**Kick-off: bag-palletizing robot**

Our dealers equip feed, cement and seed mills, where people still stack bags by hand. They want a complete palletizing robot arm from us, ready to anchor to the floor, with a bag gripper. We plan 400 a year.

**Work**
- Rated load 180 kg, gripper included, at 3,195 mm from the robot's upright turning axis.
- Bags weigh 25 to 50 kg. They are 600 mm long, 350 to 420 mm wide and 100 to 150 mm thick, and lie level throughout.
- Pallets are 1,200 x 1,000 x 150 mm, centred 2.0 m from the turning axis. Stacks reach 2.0 m with the pallet, and bags lie both lengthwise and crosswise.
- 600 bags an hour, with a quarter turn between conveyor and pallet.
- Dealers place pallets anywhere round the robot, so there may be no dead sector.
- It returns to a taught point within 0.2 mm.

**Interfaces**
- The pick-up conveyor carries bags lengthwise. Its rollers are pitched at 65 mm, with 25 mm clear between them.
- Tool flange to ISO 9409-1-125, since dealers also fit other grippers.
- Our existing cabinet stands apart. It has up to six 400 V servo drives, 24 V, one serial line for position data and a CAN line for grippers. Plant air is at 6 bar.
- Dealers lift the arm with forklift forks of 120 x 50 mm. Without its gripper and any stand it may weigh 1,150 kg.
- The robot may stand on 1.0 x 1.0 m of uneven concrete.

**Surroundings and safety**
- Abrasive dust, hosing down, 5 to 45 °C. The arm is sealed to IP65.
- ISO 10218-1 applies. If power or air fails, the arm must not sink and no bag may fall.
- Dealers' fitters must be able to change wearing parts on site.

We have machining, sheet-metal, welding, painting, assembly and electrical test shops. Regular suppliers cover castings, forgings, mouldings, extrusions, gears, heat treatment, plating, electronics and cable sets.

# The design

**What the stack and the reach ask**

Bag centres lie 1.6 to 2.4 m from the turning axis. The rated load must also be held at 3,195 mm. There its moment about the shoulder is 180 x 9.81 x 2.865 = 5.1 kN m. With estimated masses of 170 kg for the link arm with its gearbox parts, 110 kg for the forearm and 65 kg for the wrist, the total is about 9.6 kN m.

**Keeping a bag level**

A bag needs three directions, a turn about the vertical and a level flange. I could hold the flange level with parallelogram rods and save a motor. But four rod joints with 0.05 mm of play each, on 150 mm cranks, let the tines, 707 mm below the wrist axis, move by 0.9 mm. That is over four times the allowance. I drive the wrist's tilt instead, which makes five axes: A1 turns the column, A2 and A3 move shoulder and elbow, A5 levels the flange and A6 turns it.

The reach is 330 + 1,350 cos 5° + 1,240 + 280 = 3,195 mm, with the link arm at its lower limit and the forearm level.

**Why it stands on a pedestal**

The tines must pass over a 2.0 m stack, which puts the wrist axis at about 2.71 m. From a base on the floor, with its shoulder at 645 mm, the far bags would lie 2.73 m from the shoulder. The two links span 2.59 m. A 1,200 mm pedestal shortens that to about 2.0 m. On the pallet's first layer the arm still covers radii of 1.4 to 2.5 m.

The pedestal is a 610 mm rolled shell with four ribs and an 860 mm foot. Its top plate is machined separately and screwed on over peel shims, so welding can't warp the robot's seat. An emergency stop's estimated 35 kN m puts about 12 kN on the worst of the sixteen M16 screws.

**Taking weight off the shoulder**

The A2 drive gives 30 N m x 237 x 0.8 = 5.7 kN m continuously, well short of 9.6. A pulling hydropneumatic strut makes up the difference. Its 63 mm bore and 32 mm rod leave 2,313 mm². At 154 to 177 bar it pulls 36 to 41 kN on a 190 mm lever, or 6.8 to 7.8 kN m. With the arm stretched out, about 3 kN m is left for the motor. With the link arm leaned right back, the strut pulls harder than the weight asks, and the motor holds about 4.5 kN m.

A coil spring loses on length. To rise from 25 to 41 kN over the 215 mm stroke, it would be deflected by about 550 mm at the end. The pins are only 555 to 770 mm apart.

**Five drives from two motors**

| Axis | Motor, ratio | Continuous / peak, kN m | Weight moment, kN m | Motor at top speed |
|---|---|---|---|---|
| A1 | 30 N m, 185 | 4.4 / 11.1 | none | 4,220 rpm |
| A2 | 30 N m, 237 | 5.7 / 14.2 | 4.5, with the strut | 4,380 rpm |
| A3 | 30 N m, 227 | 5.4 / 13.6 | 3.9 | 4,490 rpm |
| A5 | 12 N m, 126 | 1.2 / 3.0 | 0.6 | 4,720 rpm |
| A6 | 12 N m, 75 | 0.7 / 1.8 | none | 4,000 rpm |

The motors may turn at 4,800 rpm. I buy cycloidal reducers whose two angular-contact bearings carry the next link, so the castings need no main bearings. Input gears are centred on ground spline flanks, without backlash. The motors have spring-applied brakes.

With a bag, A1 swings about 1,370 kg m² (estimated). At 6 kN m it reaches 137°/s in 0.5 s, and a quarter turn takes 1.2 s. Two of them in a 6 s cycle average 3.6 kN m RMS. The table's continuous torques are for standstill. At 3,000 rpm the A1 motor's 7 kW give only 22.3 N m x 185 x 0.8 = 3.3 kN m, so its heating over this cycle, at 45 °C too, has to be worked out before release.

**More than a full turn**

A1 turns ±185°, so a fixed stop would block it. A dog on the column tips a lever on the base, which meets a polyurethane buffer on either side. A2 has two buffers, and A3 has one for the folded end.

**Castings and their weight**

At 400 a year, sand castings suit the five large housings: their cores form gear rooms and cable space, and only seats, pads and holes are machined. Base and column are ductile iron. Link arm, forearm and wrist are A356-T6. In iron, the bare link arm casting's estimated 95 kg would become about 250 kg and take the arm past 1,150 kg. Most walls are drafted 2°, and most machined faces carry 4 mm of stock.

Plates and brackets are laser-cut, and bent where needed. Pins, rods and guard tubes are turned, with their running surfaces ground. The converter box is milled, because 400 a year don't justify a die.

**Forks that don't dig into the layer**

Suction could lift these bags, but a power cut would drop them. I use two forks of eight 16 mm stainless tines at 65 mm pitch, which leaves 4.5 mm to each roller.

If a fork pivoted at its own shaft, its tips would sink 110 mm over the same 32.5° of swing. Swing plates move the pivot in over the tines. The tips then sink 13 mm at most while the gap opens from 140 to 495 mm. Half of a 50 kg bag has its centre 55 mm inside the pivot, or 72.5 mm if the bag is only 350 mm wide, so at rest it opens each fork with at most 245 N x 0.0725 m = 17.8 N m. Two 50 mm cylinders hold each fork with at least 130 N m. The valves keep the forks shut without current, and a check valve traps the air. It leaks away in time, and then only weight shuts a fork. With a 12 mm tine bar that would be 5.8 N m from the shaft, 5.3 from the tines and their bar and 3.7 from the plates, or 14.8 in all, which is too little. So the bar is 40 mm thick. The further 6.4 kg lie 118 mm outside the pivot and add 6.4 x 9.81 x 0.118 = 7.4 N m, and 22.2 N m keep each fork shut without air. The top clamp's 3.8 kg then rest on the bag too. Half of that, 115 mm inside the pivot, opens each fork with another 18.6 N x 0.115 m = 2.1 N m, or 19.9 with the bag, so the forks still hold. Fully open, a fork weighs on its cylinders with 37 N m, which they lift easily. With a 50 kg bag the gripper comes to 133 kg (estimated), well within the 180.

Side guides slide for bags 330 to 450 mm wide. A top clamp with 80 mm of stroke holds bags down to 85 mm thick.

**Cables through two hollow axes**

The A1 motor stands 185 mm behind its axis and leaves a 102 mm bore for the harness. The twist spreads over 1.6 m of free conduit. Beyond the column, one conduit feeds the motors through the arms. Another carries the gripper's air and signals outside.

A6 turns 350° each way. In its 175 mm tube that would twist a hose by 2° per mm, so a rotary union with slip ring takes the turning. Where the gripper's lines flex over the wrist, they form a plug-in loop, which a fitter can change alone.

One board on the column reads all five resolvers and reports on the cabinet's serial line. An earth bar in the base's connector box bonds the castings.

**Building and servicing it**

The pedestal is anchored, levelled and shimmed first. Column, A1 reducer and base go on as one unit, held by twelve M24 bolts. The column's two motors follow, then the link arm, forearm and wrist with their three, then strut, gripper and harness. Motors come off with four screws each. Their brakes go with them, so A2, A3 and A5 first need a bolt-in lock across the joint, for at least the weight moments in the table and, on A2, 9.6 kN m either way, in case the strut is empty or pulls alone. Where each lock sits on the castings, at which joint angle it goes in and what its screws bear have to be worked out. Every gearbox has fill and drain plugs and a zeroing cartridge.

**Check against the brief**

- 180 kg at 3,195 mm: met for geometry and continuous torque; reducer bearing life is to be tested.
- Bag sizes, 50 kg and level carriage: met, with guides for 330 to 450 mm, 85 to 165 mm under the top clamp, tines spanning 471 of the 600 mm, 133 of 180 kg, and A5 levelling the flange.
- Pallet and 2.0 m stack: met for reach at all bag positions; dropping a bag beside its neighbour is to be tested.
- No dead sector: met, 370°.
- 600 bags an hour: to be tested; the swings take 2.4 of 6 s, and the A1 motor's heating is open.
- Return within 0.2 mm: to be tested.
- Roller gaps: met, with 4.5 mm on each side of a tine.
- Flange: met, with eleven M10 threads and a pin hole on the 125 mm circle.
- Cabinet and air: met, with five drives, the serial line, CAN and 6 bar.
- Arm mass: met, 1,017 kg estimated.
- Forks: met, with pockets of 150 x 88 mm.
- Floor area: met by the foot, 860 mm square, with threads for four M20 levelling screws, which aren't in the model yet; the top plate above it is 1,047 mm long. The pull on the eight anchors at an emergency stop, and their hold in the dealer's concrete, must be calculated.
- IP65 and 5 to 45 °C: to be tested.
- ISO 10218-1, and holding arm and bag on failure: missed by the stops; met by the forks without air, with 22.2 N m against 19.9 from the bag and the top clamp. The brakes' holding torque isn't specified yet, and must cover at least the table's weight moments; the rest is to be tested.
- Wearing parts changed on site: met for the wrist loop and the motors of A1 and A6, but missed for the other three, which need the joint locks; access to the buffers is to be tested, and how fitters change the main cable set, the strut's seals and the gripper's bearings is still to be planned.

Some weak spots remain. The buffers are meant to take peak drive torque and 0.7 kJ, but no sum shows yet that their 17 mm of polyurethane can; it is needed before release. A full-speed run at full reach carries over ten times that energy, so they are changed after a crash. A3 has no buffer at its straight end, and A5 and A6 have software limits only. ISO 10218-1 asks stops to hold the rated load at full speed and reach, so A1 to A3 need energy absorbers at both ends; their stroke and the load on the castings have to be worked out. The strut's tail pin is overhung: 41 kN x 57 mm tilts it with 2.3 kN m, so it needs its screwed flange as well as its fit. The closed tines reach 76 mm beyond a 420 mm bag and swing out farther as they open, so beside a bag already laid the next one must be dropped from above it.

The model that follows doesn't have the new stops and joint locks yet. Both hold up its release, since people could be hurt without them.

design.py (build123d, millimetres) builds the pieces and their assembly, and ends with product, the parts list, where each made piece names the folder of its shop programs. Its other words: bodies: what moves as one, the first standing still; joins: how the copies of a body hold; joints: a tree, each at 0 in the pose drawn; stops: copies that meet at the end of a range; loops: pins that close a linkage; couples: gears, screws, belts and cables; followers: pushed along until they touch; springs: their two ends; order: each copy with the way it comes from, and how far; show: about six seconds of the product at work; stands: false if it is held, hung or bolted down; mounted: what a wall, door or bench holds; pushed: stays until it is moved on; carries: the load of its use; yearly: how many are made in a year; spec: the ratings, loads, sizes and flows of such a product; drives: what moves each axis; tools: tool points with their payload; harnesses: wires and cables with their ends, holds and runs, cut to length. Part 1 of 6:

FILE: design.py
"""Five-axis palletizing robot, 180 kg at 3,195 mm, on a pedestal and with a fork gripper for bags.

In each link's own frame X points forward along the link, Y to the left and Z up.
"""
import functools
import math
from collections import namedtuple

from build123d import *


# ---------------------------------------------------------------- axes and pose
PEDESTAL_H = 1200
SHOULDER_X, SHOULDER_Z = 330, 645
LINK_L, FOREARM_L = 1350, 1240
WRIST_X, WRIST_DROP = 280, 260  # the flange's face stands 10 clear of all that doesn't turn with it
A1, A2, A3, A6 = 19, -41, 130.5, -19
A5 = -(A2 + A3)  # keeps the flange level
POSE = {"A1": A1, "A2": A2, "A3": A3, "A5": A5, "A6": A6}
# A5 holds the flange level from a forearm that points 32 degrees up to the ends of A2 and A3
LIMITS = {"A1": (-185, 185), "A2": (-140, -5), "A3": (0, 155), "A5": (-150, 32), "A6": (-350, 350)}
SPEEDS = {"A1": 137, "A2": 111, "A3": 119, "A5": 225, "A6": 321}
PAYLOAD_KG, ARM_KG = 180, 1017

FRONT, BACK, LEFT, RIGHT, UP, DOWN = (1, 0, 0), (-1, 0, 0), (0, 1, 0), (0, -1, 0), (0, 0, 1), (0, 0, -1)
ON_FLOOR = (Align.CENTER, Align.CENTER, Align.MIN)
PITCH = {3: 0.5, 4: 0.7, 5: 0.8, 6: 1, 8: 1.25, 10: 1.5, 12: 1.75, 16: 2, 20: 2.5, 24: 3}
CLEARANCE = {3: 3.4, 4: 4.5, 5: 5.5, 6: 6.6, 8: 9, 10: 11, 12: 13.5, 16: 17.5, 20: 22, 24: 26}
CAP_HEAD = {3: (5.5, 2.5), 4: (7, 3), 5: (8.5, 4), 6: (10, 5), 8: (13, 6), 10: (16, 8), 12: (18, 10), 16: (24, 14)}  # ISO 4762: head, key
WASHERS = {6: (12, 6.4, 1.6), 8: (16, 8.4, 1.6), 10: (20, 10.5, 2), 12: (24, 13, 2.5), 16: (30, 17, 3), 24: (44, 25, 4)}  # ISO 7089
STOCK, DRAFT, LEAD_IN = 4, 2, 1  # machining stock and draft of the castings, chamfer of the seats
EDGE_BREAK = 0.4  # on the cut edges of plates and the rims of machined faces; left off the solids
PRESS_FIT, LIGHT_FIT, BALL_FIT = 0.04, 0.02, 0.012  # interference in a casting or in aluminium, in steel, and of a ball bearing (k5)


def along(at, way, x=None):
    """The place at a point whose Z points that way."""
    return Location(Plane(at, x_dir=x or (UP if abs(Vector(way).X) > 0.9 else FRONT), z_dir=way))


def point(frame, x=0, y=0, z=0):
    return tuple(round(v, 4) for v in (frame * Pos(x, y, z)).position)


def heading(frame, way=UP):
    return tuple(round(v, 6) for v in ((frame * Pos(*way)).position - frame.position).normalized())


def polar(radius, angle):
    return radius * math.cos(math.radians(angle)), radius * math.sin(math.radians(angle))


def circle_of(count, diameter, start=0):
    return [polar(diameter / 2, start + 360 * k / count) for k in range(count)]


BASE = Pos(0, 0, PEDESTAL_H) * Rot(0, 0, 90)
COLUMN = BASE * Rot(0, 0, A1)
LINK = COLUMN * Pos(SHOULDER_X, 0, SHOULDER_Z) * Rot(0, A2, 0)
FOREARM = LINK * Pos(LINK_L, 0, 0) * Rot(0, A3, 0)
WRIST = FOREARM * Pos(FOREARM_L, 0, 0) * Rot(0, A5, 0)
TOOL = WRIST * Pos(WRIST_X, 0, -WRIST_DROP) * Rot(0, 0, A6 - 90)

# ---------------------------------------------------------------- drives
# Servo motors, flanges to IEC 60072. Z runs from the flange's face along the shaft, and the sockets are on +X.
# Torque and current are those at standstill, without end; the power is rated at 3,000 rpm. They are wound for 4,800 rpm, with 79 and
# 73 V per 1,000 rpm, or 1.31 and 1.21 N m per A; the axes' top speeds take 4,000 to 4,720 rpm and 355 V. Shut and without a fan,
# they give that torque with under 16 kPa at the air gap
Motor = namedtuple("Motor", "name side body cap flange circle screw spigot shaft reach stator rotor stack brake torque amps kw plug")
LARGE = Motor("Large", 176, 162, 42, 17, 200, 12, 130, 28, 24, 164, 112, 96, 140, 30, 23, 7, "M40")
SMALL = Motor("Small", 118, 156, 38, 12, 130, 8, 95, 19, 20, 105, 72, 94, 86, 12, 10, 3, "M23")
WINDING_HEAD, BRAKE_SINK, SHIELD_HUB_WALL = 9, 15, 5  # the brake's magnet lies in the end shield, round the rear bearing
SPLINE_GAP = 0.4  # at crests and roots: an input gear is centred on the splines' ground flanks, without backlash
RATED_RPM, TOP_RPM = 3000, 4800
SPIGOT_H, SOCKET_Y = 7, -22
Socket = namedtuple("Socket", "d height reach mouth")
SOCKETS = {"M23": Socket(26, 22, 30, 23), "M40": Socket(42, 27, 30, 38)}

Ring = namedtuple("Ring", "count size circle length")
Reducer = namedtuple("Reducer", "flange_d flange_t body_d back front out hub_d bore_d case_screws hub_screws pins module sun planet gear_w first")
REDUCERS = {
    "A1": Reducer(456, 90, 390, 20, 122, 140, 330, 112, Ring(18, 16, 424, 110), Ring(18, 16, 270, 50), 68, 2, 68, 46, 16, (2.5, 30, 118)),
    "A2": Reducer(376, 37, 330, 24, 67, 82, 280, 44, Ring(48, 12, 356, 55), Ring(16, 16, 184, 60), 52, 2, 15, 68, 14, None),
    "A3": Reducer(304, 47, 256, 32, 60, 74, 216, 40, Ring(44, 10, 284, 65), Ring(12, 16, 164, 50), 54, 1.5, 17, 71, 14, None),
    "A5": Reducer(206, 45, 168, 20, 58, 70, 136, 30, Ring(16, 8, 187, 60), Ring(10, 10, 100, 35), 48, 1.25, 20, 52, 10, None),
    "A6": Reducer(232, 40, 196, 32, 46, 56, 166, 67, Ring(16, 8, 214, 55), Ring(12, 8, 125, 35), 62, 1.5, 56, 28, 10, (2, 30, 70)),
}
MOTORS = {"A1": LARGE, "A2": LARGE, "A3": LARGE, "A5": SMALL, "A6": SMALL}
MOTOR_SCREW_L = {"A1": 30, "A2": 30, "A3": 35, "A5": 25, "A6": 25}  # one diameter deep in iron, one and a half in aluminium
EFFICIENCY, OVERLOAD = 0.8, 2.5
GEAR_GAP, ECCENTRIC = 2, 1.2
CASE_RING_Z, TUBE_RING_Z, FACE_RING_GAP = -9, 16, 14  # the O-rings on case, guard tube and carrier are squeezed by a fifth


def ratio(r):
    return (1 + r.planet / r.sun * r.pins) * (r.first[2] / r.first[1] if r.first else 1)


def motor_offset(r):
    return r.first[0] * (r.first[1] + r.first[2]) / 2


def gear_room(r):
    """How deep a housing is bored for the reducer's body and its spur gears."""
    return r.back + (GEAR_GAP + r.gear_w) * (2 if r.first else 1) + 4


def room_steps(axis):
    """Diameter and depth of each step of a gear room. That of A1 narrows round the centre gear, as the column's neck does."""
    r = REDUCERS[axis]
    if axis == "A1":
        return [(r.body_d, r.back + GEAR_GAP + r.gear_w + 4), (r.first[0] * r.first[2] + 16, gear_room(r))]
    return [(r.body_d, gear_room(r))]


A1_FACE_Z, A2_FACE_Y, A3_FACE_Y, A5_FACE_Y, A6_FACE_Z = 345, -3, -88, 8, -172
A1_MOTOR_Z, A2_MOTOR_Y, A3_MOTOR_Y, A5_MOTOR_Y, A6_MOTOR_Z = 480, 65, 72, 68, -68
A6_MOTOR_ANGLE = 55
A6_MOTOR_X, A6_MOTOR_Y = polar(motor_offset(REDUCERS["A6"]), A6_MOTOR_ANGLE)
HOUSING = {"A1": COLUMN, "A2": COLUMN, "A3": FOREARM, "A5": WRIST, "A6": WRIST}  # the link that holds case and motor
SEAT = {
    "A1": along((0, 0, A1_FACE_Z), DOWN),
    "A2": along((SHOULDER_X, A2_FACE_Y, SHOULDER_Z), RIGHT),
    "A3": along((0, A3_FACE_Y, 0), RIGHT),
    "A5": along((0, A5_FACE_Y, 0), RIGHT),
    "A6": along((WRIST_X, 0, A6_FACE_Z), DOWN),
}
MOTOR_SEAT = {
    "A1": along((-motor_offset(REDUCERS["A1"]), 0, A1_MOTOR_Z), DOWN, BACK),
    "A2": along((SHOULDER_X, A2_MOTOR_Y, SHOULDER_Z), RIGHT, BACK),
    "A3": along((0, A3_MOTOR_Y, 0), RIGHT, FRONT),
    "A5": along((0, A5_MOTOR_Y, 0), RIGHT, UP),
    "A6": along((WRIST_X + A6_MOTOR_X, A6_MOTOR_Y, A6_MOTOR_Z), DOWN, (*polar(1, A6_MOTOR_ANGLE + 90), 0)),
}
# How each motor's angled sockets are turned: power, resolver
SWIVEL = {"A1": (12, 18), "A2": (25, 25), "A3": (120, 135), "A5": (180, 180), "A6": (0, 0)}
OIL_PLUGS = {"A1": [(-98, 30), (-98, -30)], "A2": [(0, 106), (0, -106)], "A3": [(0, 99), (0, -99)], "A5": [(0, 71), (0, -71)],
             "A6": [(62, 112), (-62, 112)]}  # from the motor
DRAIN_ANGLE, DRAIN_GAP = {"A1": 100, "A6": 180}, 8  # the upright reducers drain between output bearing and seal
GEAR_BAYS = {"A1": (-182, 0, 132, 382, 416), "A6": (343, 90, 104, -144, -108)}  # x, y, diameter, bottom, top
# Outside, bore and width. A centre gear runs in two, one in the carrier and one in the housing
CENTRE_BEARINGS = {"A1": (150, 120, 16), "A6": (95, 75, 10)}  # 61824, 61815
PINION_BEARINGS = {"A1": (85, 45, 19), "A6": (68, 40, 15)}  # 6209, 6008
PINION_SHOULDER = {"A1": 62, "A6": 38}  # from the motor's flange
TUBE_WALL, TUBE_COLLAR, TUBE_LAND, TUBE_FLANGE = 4, 8, 22, 27  # the collar is so much wider than the reducer's bore

# Mastering. A cartridge sits in an ear of each reducer's case. Its sprung pin stands clear of the other link, until the gauge
# pushes it down and finds the bottom of the V in that link's notch pin. z is the ear's face; on A6, whose pin is radial, the radius is
Gauge = namedtuple("Gauge", "angle radius z")
GAUGES = {"A1": Gauge(240, 243, 126), "A2": Gauge(45, 224, 69), "A3": Gauge(139, 185, 57), "A5": Gauge(90, 126, 48), "A6": Gauge(90, 87, 66)}
EAR_T, EAR_W, FEELER, FEELER_GAP = 14, 26, 2, 1
NOTCH_D, NOTCH_H, NOTCH_DEPTH, NOTCH_SHANK_D, NOTCH_SHANK_L = 12, 4, 2, 6, 8
NOTCH_BACK = FEELER + FEELER_GAP + NOTCH_H  # from the ear to the face that the notch pin sits on

BUFFER_L, BUFFER_W, BUFFER_H, BUFFER_PLATE, BUFFER_SCREWS = 70, 26, 22, 5, [(-22, 0), (22, 0)]

# ---------------------------------------------------------------- pedestal and base
PLATE_T, PLATE_W, PLATE_FRONT, PLATE_REAR, PLATE_CORNER = 25, 846, 487, 560, 140
TOP_T, TOP_STOCK, TOP_HOLE_D = 28, 2, 300
HEAD_PLATE_W, HEAD_PLATE_T, HEAD_PLATE_CORNER, SEAT_SHIM = 760, 20, 100, (60, 17.5, 3)
SEAT_SCREWS = [(sx * x, sy * y) for sx in (1, -1) for sy in (1, -1) for x, y in ((345, 90), (310, 215), (215, 310), (90, 345))]
FOOT_W, ANCHOR_PITCH, SHELL_D, SHELL_T, GUSSET, GUSSET_NOTCH = 860, 760, 610, 8, 220, 15
ANCHORS = [(x * ANCHOR_PITCH / 2, y * ANCHOR_PITCH / 2) for a in (-1, 1) for b in (-0.7, 0.7) for x, y in ((a, b), (b, a))]
ANCHOR_HOLE_D, SEAT_HOLE_D = 28, 18
FOOTPRINT, FOOT_CORNER, FOOT_T = 754, 92, 32
BASE_BOLTS = [(sx * x, sy * y) for sx in (1, -1) for sy in (1, -1) for x, y in ((342, 260), (301, 301), (260, 342))]
BASE_PINS = [(340, 170), (-340, -215)]
LOCATOR_D, LOCATOR_H, LOCATOR_SHANK_D, LOCATOR_SHANK_L = 20, 18, 12, 12  # DIN 6321
BASE_TOP_Z = A1_FACE_Z - REDUCERS["A1"].out
BASE_PILOT, BASE_DECK_T, BASE_NECK_D, BASE_ROOM_D = 8, 30, 400, 340
WING_TOP, WING_LOW, WING_HIGH = 150, [(262, 0), (256, 200), (168, 375)], [(226, 0), (218, 188), (122, 364)]
FORK_Y, FORK_Z, FORK_W, FORK_H = 276, 86, 150, 88
BASE_PORT_D, BASE_PORT_Z, BASE_PASSAGE_D = 100, 94, 102
BOX_X, BOX_L, BOX_W, BOX_H, BOX_T, BOX_Z = -376, 212, 350, 150, 2.5, 36
BOX_BUSH_D = 88
# A1 turns more than once round: its stop is a lever that the dog tips over and squeezes against one of two buffers
STOP_X, STOP_Z, STOP_T, STOP_W, STOP_L, STOP_SWING = 260, 115, 25, 44, 175, 40
LEVER_PIN_D, LEVER_RIB_W, BUFFER_AT, LUG_X = 25, 56, 122, 304
STOP_COVER_W, STOP_COVER_H, STOP_COVER_T, STOP_COVER_SCREWS = (316, 276), 164, 3, [(-122, 144), (122, 144)]
STOP_COVER = Pos(LUG_X, 0, FOOT_T) * Rot(0, -DRAFT, 0) * along((0, 0, 4), FRONT, LEFT)
BOX_SCREWS = [(x, y) for x in (-300, -350) for y in (-120, 120)]

# ---------------------------------------------------------------- column
# x, bottom, top, right, left, fullness
COLUMN_ROWS = [
    (-484, 604, 640, -143, 32, 0.9), (-470, 578, 664, -156, 46, 0.9), (-425, 534, 686, -163, 76, 0.92), (-340, 456, 690, -152, 116, 0.92),
    (-240, 372, 693, -149, 162, 0.9), (-130, 352, 701, -148, 206, 0.86), (-30, 352, 716, -148, 227, 0.84), (55, 352, 744, -126, 226, 0.82),
    (135, 353, 788, -101, 217, 0.82), (230, 362, 827, -74, 198, 0.82), (330, 398, 840, -50, 172, 0.84), (425, 462, 815, -44, 144, 0.86),
    (485, 524, 764, -42, 120, 0.88), (516, 584, 706, -41, 98, 0.9), (526, 628, 662, -40, 80, 0.9),
]
COLUMN_ROOM_ROWS = [
    (-460, 596, 648, -110, 34, 0.9), (-415, 548, 667, -126, 64, 0.9), (-320, 470, 674, -134, 106, 0.9), (-240, 400, 677, -133, 144, 0.9),
    (-130, 380, 685, -132, 189, 0.86),
    (-30, 380, 700, -132, 211, 0.84), (55, 380, 727, -110, 210, 0.82), (135, 380, 769, -85, 201, 0.82), (230, 383, 809, -58, 182, 0.82),
    (330, 417, 824, -34, 156, 0.84), (425, 484, 797, -28, 127, 0.86), (470, 532, 758, -26, 108, 0.88),
]
COLUMN_FLOOR_Z, NECK_TOP_Z, SEAL_BOSS_Z = 428, 436, 440
OVAL_X, OVAL_A, OVAL_B, OVAL_TOP = -173, 206, 104, 760
COLUMN_WINDOW = [(-52, 606), (-152, 458), (-326, 556), (-326, 622)]
COLUMN_NOTCH, COLUMN_NOTCH_Y = [(-84, 740), (-168, 590), (-300, 590), (-300, 740)], 126
POCKET_X, POCKET_A, POCKET_B = 314, 168, 146
TAIL_PIVOT, BALANCER_Y, TAIL_FACE_Y = (-420, 620), -225, -168
TAIL_PAD_Z, EYEBOLTS = 694, [(-423, 18), (-423, -130)]
CROWN_EYEBOLT, EYEBOLT_THREAD = (305, 36, 852), 26
TAIL_BRACKET_Y, TAIL_BRACKET_SCREWS = 132, [(-400, 585), (-365, 565)]
CHEEK_HOLES_Y, CHEEK_HOLES = 225, [(18, 565), (48, 565)]
PLATE_PAD, PLATE_PAD_L, PLATE_PAD_H, PLATE_PAD_LEAN = (66, 224, 620), 100, 66, 8  # the flat for the rating plate
COLUMN_PEG = (42, -128, 682)
SIDE_BRACKET_Y, SIDE_BRACKET_SCREWS = -156, [(-25, 462), (15, 462)]
# The seats of the A2 buffers, which the link arm meets at -3 and -143 degrees
FRONT_STOP = Pos(297.5, -111, 424) * Rot(0, -6, 0) * along((0, 0, 0), FRONT, RIGHT) * Rot(0, DRAFT, 0)
REAR_STOP = Pos(24, -153, 607.5) * Rot(0, -53, 0) * along((0, 0, 0), FRONT, RIGHT) * Rot(0, DRAFT, 0)
COLUMN_BUFFERS = [FRONT_STOP, REAR_STOP * Rot(0, 0, 90)]

# ---------------------------------------------------------------- link arm and forearm
# x, bottom, top, left side, the crown's two edges, right side, and how much of the height the left and the right side take up
LINK_ROWS = [
    (-58, -168, 168, -100, -140, -250, -312, 0.9, 0.42), (60, -180, 180, -100, -144, -257, -362, 0.88, 0.42),
    (200, -166, 166, -104, -166, -264, -386, 0.7, 0.42),
    (360, -143, 143, -113, -178, -275, -399, 0.65, 0.42), (580, -122, 122, -135, -186, -280, -408, 0.62, 0.42),
    (820, -113, 113, -150, -194, -278, -397, 0.62, 0.42),
    (1050, -118, 118, -157, -195, -267, -367, 0.68, 0.42), (1230, -137, 137, -157, -183, -248, -326, 0.84, 0.42),
    (1370, -147, 147, -157, -172, -226, -280, 0.94, 0.42),
    (1510, -146, 146, -157, -168, -198, -220, 0.95, 0.42),
]
LINK_WALL, LINK_EDGE = 22, 9
LINK_FOOT_Y, LINK_DISC_Y, LINK_FOOT_FLOOR_Y, LINK_HEAD_Y, LINK_HEAD_FLOOR_Y = -54, -153, -125, -150, -192
LINK_MOUTH_D, LINK_HEAD_POCKET_D = 262, 204
HEEL_PIN, HEEL_R, HEEL_SLOT, HEEL_FACE_Y = (5, 195), 62, 54, -292
HEEL_WEB, HEEL_WEB_GAP = [(30, 112), (70, 112), (210, 146), (210, 162), (30, 162)], 14  # the eye's grease nipple swings in the gap
HEEL_RAMP_D, HEEL_RAMP_L, HEEL_RAMP_H, HEEL_RAMP_ANGLE = 362, 80, 34, 14
LINK_LUG, LINK_PAD, LINK_STOP, LINK_SHOE_Z = (-33.5, -113), (222, -172, 192), (1150, -96), -34  # what meets the buffers
LINK_SPARE_FEET = [(560, -412, 0), (690, -409, 0)]  # for further clamps
LINK_WINDOW, LINK_CORE_HOLE = (1010, -292), (880, -132, 0)
FOREARM_ROWS = [(*row, 0.68, 0.68) for row in (
    (-20, -140, 160, 44, 14, -50, -76), (110, -138, 182, 44, 12, -52, -80), (290, -114, 150, 37, 4, -56, -90),
    (480, -101, 123, 24, -10, -74, -110), (680, -95, 108, 8, -26, -98, -134), (890, -92, 99, -16, -48, -124, -158),
    (1080, -94, 97, -46, -72, -140, -173), (1240, -97, 97, -60, -78, -130, -164),
)]
FOREARM_WALL, FOREARM_EDGE = 15, 14
ELBOW_D, ELBOW_PAD_D, ELBOW_ROOM_D, ELBOW_WALL = 316, 240, 224, 32
FOREARM_HUB_D, FOREARM_HUB_Y, FOREARM_FLOOR_Y, FOREARM_CAP_Y, FOREARM_POCKET_D = 210, -53, -84, -178, 128
FOREARM_CAP_D, FOREARM_CAP_SCREWS = 160, Ring(4, 5, 145, 16)
FOREARM_PAD = (70, -42, 236)
CREASE_Z, CREASE = 30, [(120, 44, 5), (290, 37, 5), (480, 24, 4), (700, 6, -1)]  # along the left side: x, the side's y, height
FOREARM_INLET, FOREARM_OUTLET = (262, -81, 68), (262, 32, 68)
FOREARM_CORE_HOLES = [(440, -126, 0), (840, -172, 0)]
FOREARM_BUFFER = Pos(206, -123, -23) * Rot(0, 22, 0) * along((0, 0, 0), DOWN)  # met at 158 degrees; past 0 the forearm swings free

# ---------------------------------------------------------------- wrist
WRIST_ROWS = [  # sections as on the column
    (-99, -22, 14, -6, 44, 0.9), (-84, -70, 56, -6, 54, 0.95), (-45, -116, 94, -6, 58, 1), (10, -143, 103, -6, 60, 1),
    (75, -162, 80, -12, 64, 1), (140, -168, 22, -44, 84, 0.95), (205, -168, -44, -90, 122, 0.95), (275, -168, -56, -114, 162, 1),
    (340, -168, -54, -102, 174, 1), (390, -166, -58, -60, 154, 1), (420, -150, -64, -16, 104, 0.95),
]
WRIST_POCKET, WRIST_POCKET_Y = [(56, -140), (156, -150), (160, -98), (204, -90), (130, 4)], 46
# Tool flange to ISO 9409-1-125-11-M10, with a 60 mm bore
FLANGE_D, FLANGE_CIRCLE, FLANGE_RECESS_D, FLANGE_RECESS, WRIST_BORE = 160, 125, 80, 8, 60
FLANGE_T = WRIST_DROP + A6_FACE_Z - REDUCERS["A6"].out
FLANGE_PILOT_D, FLANGE_PILOT = 100, 4

# ---------------------------------------------------------------- counterbalance; X runs from the rear pivot along the rod
CHARGE_BAR, BURST_BAR = 100, 290
BARREL_D, BARREL_BORE, BARREL_FROM, BARREL_TO = 80, 63, 96, 362
HEAD_FROM, HEAD_TO, HEAD_W, HEAD_H, NOSE_D, NOSE_TO = 326, 388, 90, 280, 70, 405
ROD_D, ROD_THREAD, PISTON_L, PISTON_BACK = 32, 24, 40, 458  # the piston's back lies so far behind the heel pin
REAR_EYE_D, ROD_EYE_D, EYE_W, EYE_SHANK = 124, 96, 42, 75
PIVOT_D, PIVOT_BEARING_D, PIVOT_BEARING_W = 40, 68, 38  # SL04 5008
TAIL_PIN_D, TAIL_PIN_DEPTH, TAIL_FLANGE_D, TAIL_FLANGE_T, TAIL_PIN_SCREWS = 50, 80, 90, 12, Ring(6, 8, 72, 25)
CIRCLIP_GROOVE_D, CIRCLIP_GROOVE_W, CIRCLIP_T, CIRCLIP_LAND = 71, 2.65, 2.5, 7  # DIN 472 68x2.5
BONDED_SEALS, SEAL_RECESS = {22: (30, 22.7, 2), 14: (21, 14.7, 1.5), 12: (18, 12.7, 1.5), 5: (9, 5.7, 1)}, 0.5  # by thread
HEEL_PIN_D, HEEL_BUSH_D, HEEL_DEPTH = 50, 47, 124
HEEL_CHEEK = BALANCER_Y - HEEL_SLOT / 2 - HEEL_FACE_Y
ACCUMULATOR_D, ACCUMULATOR_L, ACCUMULATOR_Z, GAUGE_Z, GALLERY_X = 126, 175, 108, 78, 369
BELLOWS_D, BELLOWS_FOLDS = 110, 7
TAIL_POINT = point(COLUMN, TAIL_PIVOT[0], BALANCER_Y, TAIL_PIVOT[1])
HEEL_POINT = point(LINK, HEEL_PIN[0], BALANCER_Y, HEEL_PIN[1])
ACROSS = heading(COLUMN, LEFT)


def strut(start, end, pivot):
    """The place at start whose X points to end, with Y along the pivot."""
    way = (Vector(end) - Vector(start)).normalized()
    return Location(Plane(start, x_dir=way, z_dir=way.cross(Vector(pivot))))


BALANCER = strut(TAIL_POINT, HEEL_POINT, ACROSS)
BALANCER_L = math.dist(TAIL_POINT, HEEL_POINT)
BALANCER_ROD = BALANCER * Pos(BALANCER_L, 0, 0)

# ---------------------------------------------------------------- cable ways
CLAMP_W, CLAMP_STUD, CLAMP_TAP, POST_L = 28, 10, 19, 140
Clamp = namedtuple("Clamp", "bore height stud length", defaults=(CLAMP_STUD, 16))
CLAMPS = {"Trunk": Clamp(71, 52), "Supply": Clamp(60, 46), "Arm": Clamp(50, 46), "Loop": Clamp(15.5, 54), "Wrist": Clamp(23.5, 46),
          "Hose": Clamp(15.5, 30, 8, 12)}
BRACKET_T, TAIL_PLATE_X, SHELF_Z = 6, -478, 418
LINK_SUPPLY_FEET = [(165, -388, 0), (1081, -368, 0)]
LINK_ARM_FOOT, LINK_POST = (1160, -305, -128), (0, LINK_FOOT_FLOOR_Y, 0)
FOREARM_SUPPLY_FEET = [(500, -62, 130), (700, -44, 116)]
WRIST_BUSH, CAP_BUSH_D = (138, 74, -72), 44
# The gripper's lines enter the forearm's crown, leave its cap beside the axis of A5, and cross to the wrist in a conduit
LOOP_INLET, LOOP_INLET_D, LOOP_OUTLET, LOOP_OUTLET_D = (880, -84, 104), 25, polar(48, 205), 28
UNION_D, UNION_H, UNION_HUB_D, UNION_SKIRT, UNION_DECK, UNION_TAB_Y, UNION_TAB = 60, 76, 77, 16, 6, -50, (12, 5)
UNION_CLAMP_Y, UNION_BRACKET_W, UNION_SCREWS = -145, 56, [(x, -68) for x in (-16, 16)]
# M8 earth screws, each on a bare spot of its casting
EARTH_POINTS = {"base": Pos(-325, 80, BOX_Z), "column": along((-240, 170, 480), LEFT), "link arm": along((1215, -268, -130), DOWN),
                "forearm": along((330, 30, 68), LEFT)}
TRUNK_FOOT = (-335, 530)
TAIL_FEET = {"Supply": (-60, 528), "Arm": (-25, 442)}
SHELF_FEET = {"Supply": (-110, -435), "Arm": (-61, -343)}
RDC_AT, RDC_L, RDC_W, RDC_H, RDC_WALL, RDC_LID_T = (-405, -40, 399), 220, 130, 50, 6, 5
RDC_CORNER, CORD_D, CORD_GROOVE_W, CORD_GROOVE_H = 23, 2.5, 3, 1.8  # the lid squeezes a sponge cord by 28%
RDC_FLOOR, STANDOFF_H = 10, 8
BOARD_L, BOARD_W, BOARD_T, BOARD_X, BOARD_Z = 100, 110, 1.6, -42, RDC_FLOOR + STANDOFF_H
BOARD_HOLES = [(x, y) for x in (-45, 45) for y in (-50, 50)] + [(45, 0)]
RDC_LID_SCREWS = [(x, y) for x in (-104, 104) for y in (-59, 59)]
RDC_FIXINGS = [(-98, 0), (70, 38), (70, -38)]
BOARD_SOCKETS = {"data": -37, "A1": -24.5, "A2": -11, "A3": 11, "A5": 24.5, "A6": 38}  # J1 to J6, by their y
BOARD_PEG_X = 46.8
# Each cable enters through an M12 EMC gland of its own, which seals its jacket and ends its screen all round on the box
SIGNAL_CABLE_D = 5.8
RDC_GLANDS = {name: along((RDC_L / 2, 13 * (k - 2.5), 17 + 20 * (k % 2)), FRONT) for k, name in enumerate(BOARD_SOCKETS)}
DATA_NETS = ("+24V", "GND", "BUS_A", "BUS_B")


def resolver_nets(axis):
    return "REF_P", "REF_N", f"{axis}_SIN_P", f"{axis}_SIN_N", f"{axis}_COS_P", f"{axis}_COS_N", f"{axis}_TEMP", "GND"


# ---------------------------------------------------------------- gripper; Y runs along the bag
SPACER_H = 85
FRAME_W, FRAME_L, FRAME_T, FRAME_WINDOW = 450, 840, 12, (284, 240, 250)
FRAME_Z = -SPACER_H - FRAME_T
FRAME_PILOT_D, FRAME_PILOT, FRAME_PIN_R, FRAME_PIN_ANGLE = 76, 8, 47, 15
FRAME_PIN = polar(FRAME_PIN_R, FRAME_PIN_ANGLE)
DOWEL_HEAD_H, DOWEL_SHANK_L, DOWEL_PLAY = 9, 11, 0.04  # the diamond pins beside the adapter's two pilots
END_T, END_LOW = 15, -247
END_Y = FRAME_L / 2 - END_T
END_SCREWS_X = (-200, -90, 90, 200)
FORK_PIVOT, SWING_T, SWING_TIP_X = (160, -135), 20, 390
END_HOLE_D = 46  # in an end plate as cut, before its bearing seats are bored
SHAFT_D, SHAFT_X, SHAFT_Z = 25, 330, -250
# 6205-2RS C3. The K7 seat takes 6 of its 13 to 28 microns of play; the inner ring slides onto its pin and is clamped endwise
FORK_BEARING_D, FORK_BEARING_W, FORK_SEAT_FIT, FORK_SHOULDER, SHIM_T = 52, 15, 0.01, 3, 1
END_WASHER = (36, 10.5, 5)
SWING_Y = END_Y + FORK_SHOULDER + FORK_BEARING_W + SHIM_T
SHAFT_L = 2 * (SWING_Y + SWING_T + 8)
ARM_Y, ARM_T, LEVER, ARM_FOOT = 285, 20, (55, 107), (-52, -53)
KEY_W, KEY_H, KEY_L, KEY_SEAT, KEYWAY = 8, 7, 28, 4, 3.3  # DIN 6885 A
PINCH_X, PINCH_JAW, PINCH_SLIT, PINCH_LUG, PINCH_SCREW_L = 20, 30, 2, 42, 50
CYLINDER_PIVOT, CYLINDER_SIDE, CYLINDER_PIN, ROD_FORK_W = (202, -215), 64, 12, 35
STRINGER, STRINGER_X, STRINGER_Z = 40, 145, CYLINDER_PIVOT[1]
TINE_BAR_W, TINE_BAR_T, TINE_BAR_L = 50, 40, 620  # so thick that without air a fork's weight outdoes the 19.9 N m of bag and top clamp
TINE_D, TINE_COUNT, TINE_PITCH, TINE_DROP, TINE_L, TINE_BEND, TINE_TIP = 16, 8, 65, 136, 208, 40, 4
# The side guides slide in slots, for bags 330 to 450 wide. They are set for a 50 kg bag of 600 x 420 x 150
GUIDE_X, GUIDE_RANGE, GUIDE_L, GUIDE_LOW, GUIDE_T, GUIDE_BEND, GUIDE_SCREWS_Y = 210, (165, 225), 490, -412, 4, 5, (-195, 0, 195)
GUIDE_FLARE, GUIDE_LIP = 20, 40
PRESS_W, PRESS_D, PRESS_H, PRESS_TOP, PRESS_STROKE = 112, 48, 135, -112, 80
PAD_W, PAD_L, PAD_T = 180, 800, 5
VALVE_L, VALVE_D, VALVE_H, VALVE_Z = 150, 50, 60, -135


# ================================================================ ways of modelling
def turned(profile, at=Location(), blends=()):
    """A solid of revolution about Z from (radius, z) corners; blends are (corner, radius)."""
    with BuildPart() as part:
        with BuildSketch(Plane.XZ) as outline:
            Polygon(*profile, align=None)
            for corner, radius in blends:
                fillet(outline.vertices().sort_by_distance((*profile[corner], 0))[0], radius)
        revolve(axis=Axis.Z)
    return part.part.moved(at)


def sleeve(outer, inner, z0, z1, at=Location()):
    return turned([(inner / 2, z0), (outer / 2, z0), (outer / 2, z1), (inner / 2, z1)], at)


def boss(at, way, d, length, stock=STOCK):
    """A drafted cast boss whose finished face lies at that point."""
    crown = [(d / 2, stock / 2), (0, stock)] if stock else [(d / 2, 0), (0, 0)]
    return turned([(0, -length), (d / 2 + length * math.tan(math.radians(3 * DRAFT)), -length), *crown], along(at, way))


def stop_lug(seat, root, tip, width, depths):
    """A cast buttress behind a buffer's seat. It tapers from root to tip along X, the way that it leaves the mould."""
    with BuildPart() as lug:
        for x, depth in zip((root, tip), depths):
            with BuildSketch(Plane.YZ.offset(x)):
                RectangleRounded(width + 2 * (tip - x) * math.tan(math.radians(DRAFT)), depth, 3, align=(Align.CENTER, Align.MAX))
        loft()
    return lug.part.moved(seat)


def full_section(x, bottom, top, right, left, fullness):
    """An outline across X between an ellipse (0.55) and a rounded box (1), drafted both ways from y = 0."""
    middle, lean, edges = (bottom + top) / 2, math.tan(math.radians(DRAFT)), []
    for y, z, outward in ((left, top, True), (left, bottom, False), (right, bottom, True), (right, top, False)):
        shoulder = z - math.copysign(abs(y) * lean, z - middle)
        poles = [(x, 0, z), (x, y * fullness, shoulder), (x, y, middle + (shoulder - middle) * min(fullness, 0.97)), (x, y, middle)]
        edges.append(Edge.make_bezier(*(poles if outward else poles[::-1])))
    return Wire(edges)


def faceted_section(row, edge, wall):
    """An outline across X with a flat crown, sloping facets and sides that are drafted both ways from z = 0."""
    x, bottom, top, left, crown_left, crown_right, right, *sides = row
    left, right, crown_left, crown_right = left - wall, right + wall, min(crown_left - wall / 2, left - wall - 6), crown_right + wall / 3
    lean = math.tan(math.radians(DRAFT))
    upper, lower = ([(x, left - abs(z) * sides[0] * lean, z * sides[0]), (x, crown_left, z), (x, crown_right, z),
                     (x, right + abs(z) * sides[1] * lean, z * sides[1])]
                    for z in (top - wall, bottom + wall))
    edges = []
    for half in ([(x, left, 0), *upper, (x, right, 0)], [(x, right, 0), *lower[::-1], (x, left, 0)]):
        half = [Vector(p) for p in half]
        last = half[0]
        for before, corner, after in zip(half, half[1:], half[2:]):
            start, end = (corner + (p - corner) * min(edge / (p - corner).length, 0.4) for p in (before, after))
            edges += [Edge.make_bezier(last, (last + start) / 2, start), Edge.make_bezier(start, corner, end)]
            last = end
        edges.append(Edge.make_bezier(last, (last + half[-1]) / 2, half[-1]))
    return Wire(edges)


def full_body(rows):
    return Solid.make_loft([full_section(*row) for row in rows])


def faceted_body(rows, edge, wall=0):
    return Solid.make_loft([faceted_section(row, edge, wall) for row in rows])


def end_draft(at, way, pull, size, angle=DRAFT):
    """What comes off a flat face that stands across the parting, so that it leans both ways from that point."""
    with BuildPart() as wedge:
        with BuildSketch(Plane(at, x_dir=way, z_dir=Vector(way).cross(Vector(pull)))):
            back = size * math.tan(math.radians(angle))
            Polygon((-0.1, 0), (-back, -size), (2, -size), (2, size), (-back, size), align=None)
        extrude(amount=size, both=True)
    return wedge.part


# A machined feature: its mouths lie at spots, and it opens toward way. cored is the hole that the blank already has.
Cut = namedtuple("Cut", "kind name spots way d depth pitch cored through length")


def cut(kind, name, at, d, depth, spots=((0, 0),), pitch=0, cored=0, through=False, length=0):
    """kind: "face" (clears depth above the place), "seat", "pocket", "drill", "ream" or "tap"."""
    return Cut(kind, name, [point(at, x, y) for x, y in spots], heading(at), d, depth, pitch or (PITCH[d] if kind == "tap" else 0), cored,
               through, length)


def cutter(c):
    r = c.d / 2
    if c.length:
        with BuildPart() as oblong_face:
            with BuildSketch():
                RectangleRounded(c.length, c.d, 50)
            extrude(amount=c.depth)
        return oblong_face.part
    if c.kind == "face":
        return sleeve(c.d, 0, 0, c.depth)
    if c.kind == "seat":
        return turned([(0, -c.depth), (r, -c.depth), (r, -LEAD_IN), (r + LEAD_IN, 0), (0, 0)])
    if c.kind == "tap" and not c.through:
        core, end = r - c.pitch / 2, -c.depth - 2 * c.pitch
        return turned([(0, end), (core, end), (core, -c.depth), (r, -c.depth), (r, 0.1), (0, 0.1)])
    return sleeve(c.d, 0, -c.depth, 0)


def machine(cuts):
    """Cuts a table of machined features into the part that is being built."""
    for kinds in (("face",), ("seat", "pocket"), ("drill", "ream", "tap")):
        tools = [tool.moved(along(spot, c.way)) for c in cuts if c.kind in kinds for tool in [cutter(c)] for spot in c.spots]
        if tools:
            add(tools, mode=Mode.SUBTRACT)


def thread(d, start, end, male=False, pitch=0):
    return {"male": male, "d": d, "pitch": pitch or PITCH[d], "from": list(start), "to": list(end)}


def threads_of(cuts):
    return [thread(c.d, spot, Vector(spot) - Vector(c.way) * c.depth, pitch=c.pitch) for c in cuts if c.kind == "tap" for spot in c.spots]


def ring_spots(ring):
    return circle_of(ring.count, ring.circle, 180 / ring.count)


FLIP = Rot(180, 0, 0)


def drive_cuts(axis, face_d, face_stock, pad_d, pad_stock, wall=None, pad_length=0):
    """What a housing takes for one drive: the reducer's seat and screw ring, the motor's seat, and the oil holes."""
    r, m, seat, pad = REDUCERS[axis], MOTORS[axis], SEAT[axis], MOTOR_SEAT[axis] * FLIP
    floor, step = motor_distance(axis) - gear_room(r), room_steps(axis)[0][1]
    passage = (PINION_BEARINGS[axis][0], pad.position.Z - GEAR_BAYS[axis][4] + 1) if r.first else (2 * m.shaft + 8, wall or floor)
    return [
        cut("face", f"{axis} reducer face", seat, face_d, face_stock, cored=r.body_d - 3 * STOCK),
        cut("seat", f"{axis} reducer seat", seat, r.body_d, step, cored=r.body_d - 3 * STOCK),
        *[cut("pocket", f"{axis} room for the centre gear", seat * Pos(0, 0, -step), d, depth - step, cored=d - 3 * STOCK)
          for d, depth in room_steps(axis)[1:]],
        cut("tap", f"{axis} case screws", seat, r.case_screws.size, r.case_screws.length - r.flange_t + 3, ring_spots(r.case_screws)),
        cut("face", f"{axis} motor face", pad, pad_d, pad_stock, length=pad_length),
        cut("seat", f"{axis} motor seat", pad, m.spigot, SPIGOT_H + 1),
        cut("seat" if r.first else "pocket", f"{axis} input gear passage", pad * Pos(0, 0, -SPIGOT_H - 1), passage[0],
            passage[1] - SPIGOT_H, cored=(passage[0] - 3 * STOCK) * bool(r.first), through=True),
        cut("tap", f"{axis} motor screws", pad, m.screw, MOTOR_SCREW_L[axis] - m.flange + 3, circle_of(4, m.circle, 45)),
        cut("tap", f"{axis} oil holes", pad, 12, 15, OIL_PLUGS[axis], pitch=1.5),
        cut("drill", f"{axis} oil ways", pad, 10.5, (wall or floor) + 1, OIL_PLUGS[axis], through=True),
    ]


def motor_distance(axis):
    """From the motor's flange to the reducer's mounting face."""
    return round((SEAT[axis].position - MOTOR_SEAT[axis].position).dot(Vector(heading(SEAT[axis]))))


def hub_cuts(axis, face, face_d, pilot, floor, floor_d, floor_spots=((0, 0),)):
    """What a link takes where it is screwed to a reducer's carrier: face, pilot, screw ring, and the floor under the heads."""
    r = REDUCERS[axis]
    heads = face * Pos(0, 0, -floor) * FLIP
    return [
        cut("face", f"{axis} hub face", face, face_d, STOCK + 1, cored=r.hub_d - 3 * STOCK),
        cut("seat", f"{axis} carrier pilot", face, r.hub_d, pilot, cored=r.hub_d - 3 * STOCK),
        cut("drill", f"{axis} carrier screws", face * Pos(0, 0, -pilot), CLEARANCE[r.hub_screws.size], floor - pilot + STOCK,
            ring_spots(r.hub_screws), through=True),
        cut("face", f"{axis} screw floor", heads, floor_d, STOCK + 1, floor_spots),
    ]


def buffer_cuts(*seats):
    return [cut("tap", "buffer screws", seat, 6, 14, BUFFER_SCREWS) for seat in seats]


def notch_cuts(seat, face_d=0):
    """The hole for a notch pin, and the spot face round it."""
    return [*[cut("face", "notch pin", seat, face_d, STOCK + 1)] * bool(face_d),
            cut("ream", "notch pin", seat, NOTCH_SHANK_D, NOTCH_SHANK_L + 1)]


def cored_seat(face, d, depth):
    """The drafted hollow that a casting has where a seat is bored later."""
    return turned([(0, STOCK - depth), (d / 2 - 1.5 * STOCK, STOCK - depth), (d / 2 - STOCK, STOCK + 1), (0, STOCK + 1)], face)


def reducer_hollow(axis):
    """The cored gear room; beside a hollow reducer it has a bay for the input gear, and room for the two gears' bearings."""
    hollow, *deeper = [cored_seat(SEAT[axis], *step) for step in room_steps(axis)]
    if axis in GEAR_BAYS:
        x, y, d, low, high = GEAR_BAYS[axis]
        hollow += [*deeper, turned([(0, low), (d / 2, low), (d / 2, high), (0, high)], Pos(x, y, 0), [(1, 10), (2, 6)]),
                   cored_seat(SEAT[axis], CENTRE_BEARINGS[axis][0], tube_seal_z(axis)),
                   sleeve(PINION_BEARINGS[axis][0] - 2 * STOCK, 0, SPIGOT_H, input_gear_end(axis), MOTOR_SEAT[axis])]
    return hollow


# ================================================================ base frame
BASE_FACE = Pos(0, 0, BASE_TOP_Z + BASE_PILOT)
BASE_NOTCH = Pos(*polar(GAUGES["A1"].radius, -GAUGES["A1"].angle), A1_FACE_Z - GAUGES["A1"].z - NOTCH_BACK)  # A1 = 0
BASE_BUFFERS = [Pos(STOP_X + STOP_T / 2, 0, STOP_Z) * Rot(-s * STOP_SWING, 0, 0)
                * along((0, s * (STOP_W / 2 + BUFFER_H), BUFFER_AT), (0, -s, 0), UP) for s in (-1, 1)]
BOX_PADS = [*BOX_SCREWS, point(EARTH_POINTS["base"])[:2]]
BASE_CUTS = [
    cut("face", "foot", FLIP, 1.3 * FOOTPRINT, STOCK + 1),
    cut("ream", "locating pins", FLIP, LOCATOR_D, LOCATOR_H + 2, [(x, -y) for x, y in BASE_PINS]),
    *hub_cuts("A1", BASE_FACE, BASE_NECK_D + 10, BASE_PILOT, BASE_PILOT + BASE_DECK_T, 34, ring_spots(REDUCERS["A1"].hub_screws)),
    cut("pocket", "cable passage", Pos(0, 0, BASE_TOP_Z), BASE_PASSAGE_D, BASE_DECK_T + STOCK + 1),
    cut("face", "bolt seats", Pos(0, 0, FOOT_T), 50, 5, BASE_BOLTS),
    cut("drill", "bolt holes", Pos(0, 0, FOOT_T), CLEARANCE[24], FOOT_T, BASE_BOLTS, through=True),
    cut("face", "box pads", Pos(0, 0, BOX_Z), 36, STOCK + 1, BOX_PADS),
    cut("tap", "box and earth screws", Pos(0, 0, BOX_Z), 8, 16, BOX_PADS),
    cut("ream", "stop lever's pin", along((STOP_X - 2, 0, STOP_Z), FRONT), LEVER_PIN_D, 34),
    *buffer_cuts(*BASE_BUFFERS),
    cut("tap", "cover screws", STOP_COVER, 6, 16, STOP_COVER_SCREWS),
    *notch_cuts(BASE_NOTCH, 36),
]


def base_lug():
    """The left lug; its sloping face carries a buffer."""
    low, high = (Vector(point(BASE_BUFFERS[1], s * (BUFFER_L / 2 + 2))[1:]) for s in (-1, 1))
    with BuildPart() as lug:
        with BuildSketch(Plane.YZ.offset(150)):
            Polygon((low.X - 5, FOOT_T), (high.X + 26, FOOT_T), (high.X + 16, high.Y), (high.X, high.Y), (low.X, low.Y), align=None)
        extrude(amount=160)
        with BuildSketch(Plane.XZ):
            lean = (high.Y + 1 - FOOT_T) * math.tan(math.radians(DRAFT))
            Polygon((150, FOOT_T), (LUG_X, FOOT_T), (LUG_X - lean, high.Y + 1), (STOP_X - 20, high.Y + 1), (150, WING_TOP), align=None)
        extrude(amount=200, both=True, mode=Mode.INTERSECT)
    return lug.part


@functools.cache
def base_skin():
    with BuildPart() as skin:
        with BuildSketch(Plane.XY.offset(-STOCK)) as foot:
            Rectangle(FOOTPRINT, FOOTPRINT)
            chamfer(foot.vertices(), FOOT_CORNER)
            fillet(foot.vertices(), 50)
        extrude(amount=STOCK + FOOT_T + 2, taper=DRAFT)
        for z, quarter in ((FOOT_T, WING_LOW), (WING_TOP, WING_HIGH)):
            with BuildSketch(Plane.XY.offset(z)) as wings:
                half = quarter + [(-x, y) for x, y in quarter[:0:-1]]
                Polygon(*half, *[(-x, -y) for x, y in half], align=None)
                fillet(wings.vertices(), 40)
        loft()
        fillet(skin.edges().group_by(Axis.Z)[-1], 14)
        neck = BASE_NECK_D / 2
        top = BASE_TOP_Z + BASE_PILOT + STOCK
        add(turned([(0, FOOT_T), (neck + 64, FOOT_T), (neck + 30, WING_TOP + 14), (neck + 2, WING_TOP + 36), (neck, top), (0, top)],
                   blends=[(2, 30), (3, 20)]))
        add([boss((x, y, BOX_Z), UP, 28, 6) for x, y in BOX_PADS])
        add([base_lug(), base_lug().mirror(Plane.XZ)])
        with BuildSketch(Plane(Rot(0, 0, -GAUGES["A1"].angle) * Pos(GAUGES["A1"].radius - 22, 0, WING_TOP))):  # the notch pin's rib
            SlotOverall(78, 34)
        extrude(amount=BASE_TOP_Z + 4 - WING_TOP, taper=DRAFT)
        add(boss(point(BASE_NOTCH), UP, 16, 22))
        with BuildSketch(Plane((STOP_X - 2, 0, FOOT_T))):  # the rib for the lever's pin
            RectangleRounded(62, LEVER_RIB_W, 10, align=(Align.MAX, Align.CENTER))
        extrude(amount=STOP_Z + 30 - FOOT_T, taper=DRAFT)
    return skin.part

@functools.cache
def base_room():
    with BuildPart() as room:
        r, top = BASE_ROOM_D / 2, BASE_TOP_Z - BASE_DECK_T - STOCK
        with BuildSketch(Plane.XY.offset(-STOCK - 1)):
            RectangleRounded(2 * r + 140, 2 * r + 32, 50)
        with BuildSketch(Plane.XY.offset(WING_TOP - 20)):
            RectangleRounded(2 * r + 80, 2 * r + 24, 50)
        loft()
        add(turned([(0, 0), (r + 8, 0), (r, top), (0, top)], blends=[(2, 10)]))
    return room.part


@functools.cache
def base_tunnels():
    """The two fork pockets and the cable port."""
    with BuildPart() as tunnels:
        with BuildSketch(Plane.YZ):
            with Locations((FORK_Y, FORK_Z), (-FORK_Y, FORK_Z)):
                RectangleRounded(FORK_W, FORK_H, 18)
        extrude(amount=262, both=True)
        with BuildSketch(Plane.YZ.offset(-150)):
            with Locations((0, BASE_PORT_Z)):
                Circle(BASE_PORT_D / 2)
        extrude(amount=-120)
    return tunnels.part


def make_base_frame():
    with BuildPart() as base:
        add(base_skin())
        add([base_room(), cored_seat(BASE_FACE, REDUCERS["A1"].hub_d, BASE_PILOT)], mode=Mode.SUBTRACT)
        add(base_tunnels(), mode=Mode.SUBTRACT)
        machine(BASE_CUTS)
    return base.part


# ================================================================ rotating column
def on_side(y, way, spots):
    """Places on a face at that y, from (x, z)."""
    return [along((x, y, z), way) for x, z in spots]


def pad_cuts(name, places, d, size, depth, stock=STOCK + 1):
    """A spot face with a tapped hole at each place."""
    return [c for at in places for c in (cut("face", name, at, d, stock), cut("tap", name, at, size, depth))]


def tube_seal_z(axis):
    """How deep in the housing the seat of a guard tube's lip seal begins."""
    return gear_room(REDUCERS[axis]) + CENTRE_BEARINGS[axis][2]


def tube_cuts(axis, length):
    """The hole for a hollow axis's guard tube, with the seats of the centre gear's bearing and of the lip seal."""
    r, (outer, _, width) = REDUCERS[axis], CENTRE_BEARINGS[axis]
    seal = SEAT[axis] * Pos(0, 0, -tube_seal_z(axis))
    return [cut("seat", f"{axis} centre gear bearing", seal * Pos(0, 0, width), outer, width, cored=outer - 3 * STOCK),
            cut("seat", f"{axis} tube seal", seal, r.bore_d + 18, 10),
            cut("pocket", f"{axis} tube passage", seal * Pos(0, 0, -10), r.bore_d + 2, length - width - 10)]


TAIL_PIN_SEAT = along((TAIL_PIVOT[0], TAIL_FACE_Y, TAIL_PIVOT[1]), RIGHT)
COLUMN_CUTS = [
    *drive_cuts("A1", REDUCERS["A1"].flange_d + 14, STOCK + 1, LARGE.side + 4, STOCK + 1, pad_length=224),
    *tube_cuts("A1", SEAL_BOSS_Z - A1_FACE_Z - gear_room(REDUCERS["A1"]) + 1),
    *drive_cuts("A2", REDUCERS["A2"].flange_d + 16, STOCK + 1, 250, STOCK + 1),
    cut("face", "tail pin face", TAIL_PIN_SEAT, 104, STOCK + 1),
    cut("seat", "tail pin seat", TAIL_PIN_SEAT, TAIL_PIN_D, TAIL_PIN_DEPTH + 2),
    cut("tap", "tail pin screws", TAIL_PIN_SEAT, TAIL_PIN_SCREWS.size, 16, ring_spots(TAIL_PIN_SCREWS)),
    cut("face", "tail pad", Pos(EYEBOLTS[0][0], -56, TAIL_PAD_Z), 214, 8),
    cut("tap", "tail eyebolt holes", Pos(0, 0, TAIL_PAD_Z), 16, EYEBOLT_THREAD, EYEBOLTS),
    *pad_cuts("crown eyebolt hole", [Pos(*CROWN_EYEBOLT)], 100, 16, EYEBOLT_THREAD, STOCK),
    *pad_cuts("tail bracket", on_side(TAIL_BRACKET_Y, LEFT, TAIL_BRACKET_SCREWS), 38, 10, 18),
    *pad_cuts("side bracket", on_side(SIDE_BRACKET_Y, RIGHT, SIDE_BRACKET_SCREWS), 38, 10, 18),
    *pad_cuts("holes for a cable holder", on_side(CHEEK_HOLES_Y, LEFT, CHEEK_HOLES), 16, 8, 12),
    *pad_cuts("earth screw", [EARTH_POINTS["column"]], 38, 8, 18),
    *buffer_cuts(*COLUMN_BUFFERS),
]


def column_cheek(wall=0):
    """Where the right cheek is set back for the shoulder's reducer and the link arm's hub."""
    swing = REDUCERS["A2"].flange_d / 2 + 11
    with BuildPart() as cheek:
        for y, grow in ((A2_FACE_Y - STOCK + wall, wall), (-160, wall + 8)):
            with BuildSketch(Plane.XZ.offset(-y)):
                with Locations((SHOULDER_X + swing, SHOULDER_Z + swing)):
                    RectangleRounded(4 * swing + 2 * grow, 4 * swing + 2 * grow, swing + grow)
        loft()
    return cheek.part


@functools.cache
def column_skin():
    with BuildPart() as skin:
        add(full_body(COLUMN_ROWS))
        add([end_draft((row[0], 0, (row[1] + row[2]) / 2), way, LEFT, 170)
             for row, way in ((COLUMN_ROWS[0], BACK), (COLUMN_ROWS[-1], FRONT))], mode=Mode.SUBTRACT)
        add(column_cheek(), mode=Mode.SUBTRACT)
        neck, low = REDUCERS["A1"].flange_d / 2, A1_FACE_Z - STOCK
        add(turned([(0, low), (neck, low), (neck, low + 42), (128, NECK_TOP_Z), (0, NECK_TOP_Z)], blends=[(2, 30)]))
        with BuildSketch(Plane.XZ) as tail_pad:
            with Locations((EYEBOLTS[0][0], TAIL_PAD_Z - 24)):
                RectangleRounded(60, 62, 4)
        extrude(tail_pad.sketch, amount=154, taper=1.5)
        extrude(tail_pad.sketch, amount=-42, taper=1.5)
        add(boss(point(TAIL_PIN_SEAT), RIGHT, 92, 40))
        add([boss((x, TAIL_BRACKET_Y, z), LEFT, 28, 70) for x, z in TAIL_BRACKET_SCREWS])
        add([boss((x, SIDE_BRACKET_Y, z), RIGHT, 28, 36) for x, z in SIDE_BRACKET_SCREWS])
        add([boss(point(EARTH_POINTS["column"]), LEFT, 26, 24), boss(COLUMN_PEG, RIGHT, 22, 26, 2)])
        with BuildSketch(Plane.XZ.offset(20 - PLATE_PAD[1])):
            with Locations(PLATE_PAD[::2]):
                RectangleRounded(PLATE_PAD_L + 16, PLATE_PAD_H + 16, 14)
        with BuildSketch(Plane(Pos(*PLATE_PAD) * Rot(90 + PLATE_PAD_LEAN, 0, 0))):
            RectangleRounded(PLATE_PAD_L, PLATE_PAD_H, 6)
        loft()
        add([stop_lug(FRONT_STOP, -72, BUFFER_L / 2 + 2, 44, (110, 40)), stop_lug(REAR_STOP, -34, BUFFER_W / 2 + 1, BUFFER_L + 8, (60, 34))])
        x, y, z = CROWN_EYEBOLT
        with BuildSketch(Plane.XZ):
            with Locations((x, z + STOCK - 0.5)):
                RectangleRounded(60, 50, 4, align=(Align.CENTER, Align.MAX))
        extrude(amount=-2 * y, taper=1.5)
    return skin.part


@functools.cache
def column_room():
    """The hollow round both motors, with the oval on top, and the window and the A2 motor's opening on the left."""
    with BuildPart() as room:
        add(full_body(COLUMN_ROOM_ROWS))
        with BuildSketch(Plane.XY.offset(COLUMN_FLOOR_Z)):
            Circle(REDUCERS["A1"].flange_d / 2 - 6)
            Rectangle(500, 500, align=(Align.MAX, Align.CENTER))
        extrude(amount=-100, mode=Mode.SUBTRACT)
        add([column_cheek(18), sleeve(REDUCERS["A2"].flange_d + 8, 0, -STOCK, 200, MOTOR_SEAT["A2"])], mode=Mode.SUBTRACT)
        add(sleeve(86, 0, -TAIL_PIN_DEPTH - 14, 0, TAIL_PIN_SEAT), mode=Mode.SUBTRACT)
        with BuildSketch(Plane.XZ.offset(-COLUMN_NOTCH_Y - 4)):  # the wall behind the notch
            Polygon(*COLUMN_NOTCH[::-1], align=None)
            offset(amount=14)
        extrude(amount=16, dir=RIGHT, mode=Mode.SUBTRACT)
        with BuildSketch(Plane.XY.offset(OVAL_TOP)):
            with Locations((OVAL_X, 0)):
                Ellipse(OVAL_A, OVAL_B)
        extrude(amount=-200)
        for corners, y in ((COLUMN_WINDOW, 70), (COLUMN_NOTCH, COLUMN_NOTCH_Y)):
            with BuildSketch(Plane.XZ.offset(-y)) as window:
                Polygon(*corners[::-1], align=None)
                fillet(window.vertices(), 16)
            extrude(amount=y - 250, taper=1.5)
        for y, grow in ((A2_MOTOR_Y + STOCK, 8), (240, 2)):
            with BuildSketch(Plane.XZ.offset(-y)):
                with Locations((POCKET_X, SHOULDER_Z)):
                    Ellipse(POCKET_A + grow, POCKET_B + grow)
        loft()
        # the plinth of the A1 motor, and metal behind the tapped holes in the right wall
        with BuildSketch(Plane.XY.offset(A1_MOTOR_Z + STOCK)):
            with Locations((MOTOR_SEAT["A1"].position.X, 0)):
                RectangleRounded(220, LARGE.side, 48)
        extrude(amount=-100, mode=Mode.SUBTRACT)
        add(cored_seat(MOTOR_SEAT["A1"] * FLIP, LARGE.spigot, SPIGOT_H + 1))
        add([boss((x, SIDE_BRACKET_Y + 36, z), LEFT, 28, 30, 0) for x, z in SIDE_BRACKET_SCREWS], mode=Mode.SUBTRACT)
        add(boss((0, 0, SEAL_BOSS_Z), UP, CENTRE_BEARINGS["A1"][0] + 10, 20, 0), mode=Mode.SUBTRACT)
    return room.part


def tail_pin_hollow():
    return cored_seat(TAIL_PIN_SEAT, TAIL_PIN_D, TAIL_PIN_DEPTH + 2)


def make_rotating_column():
    with BuildPart() as column:
        add(column_skin())
        add([column_room(), reducer_hollow("A1"), reducer_hollow("A2"), tail_pin_hollow()], mode=Mode.SUBTRACT)
        machine(COLUMN_CUTS)
    return column.part


# ================================================================ link arm
LINK_FOOT, LINK_HEAD = along((0, LINK_FOOT_Y, 0), LEFT), along((LINK_L, LINK_HEAD_Y, 0), LEFT)
FOOT_PILOT = LINK_FOOT_Y - A2_FACE_Y + REDUCERS["A2"].out
FOOT_RECESS = LINK_FOOT_Y - A2_FACE_Y + REDUCERS["A2"].front + 3
HEAD_PILOT = LINK_HEAD_Y - A3_FACE_Y + REDUCERS["A3"].out
HEEL_SEAT = along((HEEL_PIN[0], HEEL_FACE_Y, HEEL_PIN[1]), RIGHT)
HEEL_SCREWS = circle_of(3, 65)
FOOT_NOTCH = along((GAUGES["A2"].radius, A2_FACE_Y - GAUGES["A2"].z - NOTCH_BACK, 0), LEFT)  # A2 = -45
HEAD_NOTCH = along((LINK_L + GAUGES["A3"].radius, A3_FACE_Y - GAUGES["A3"].z - NOTCH_BACK, 0), LEFT)  # A3 = 139
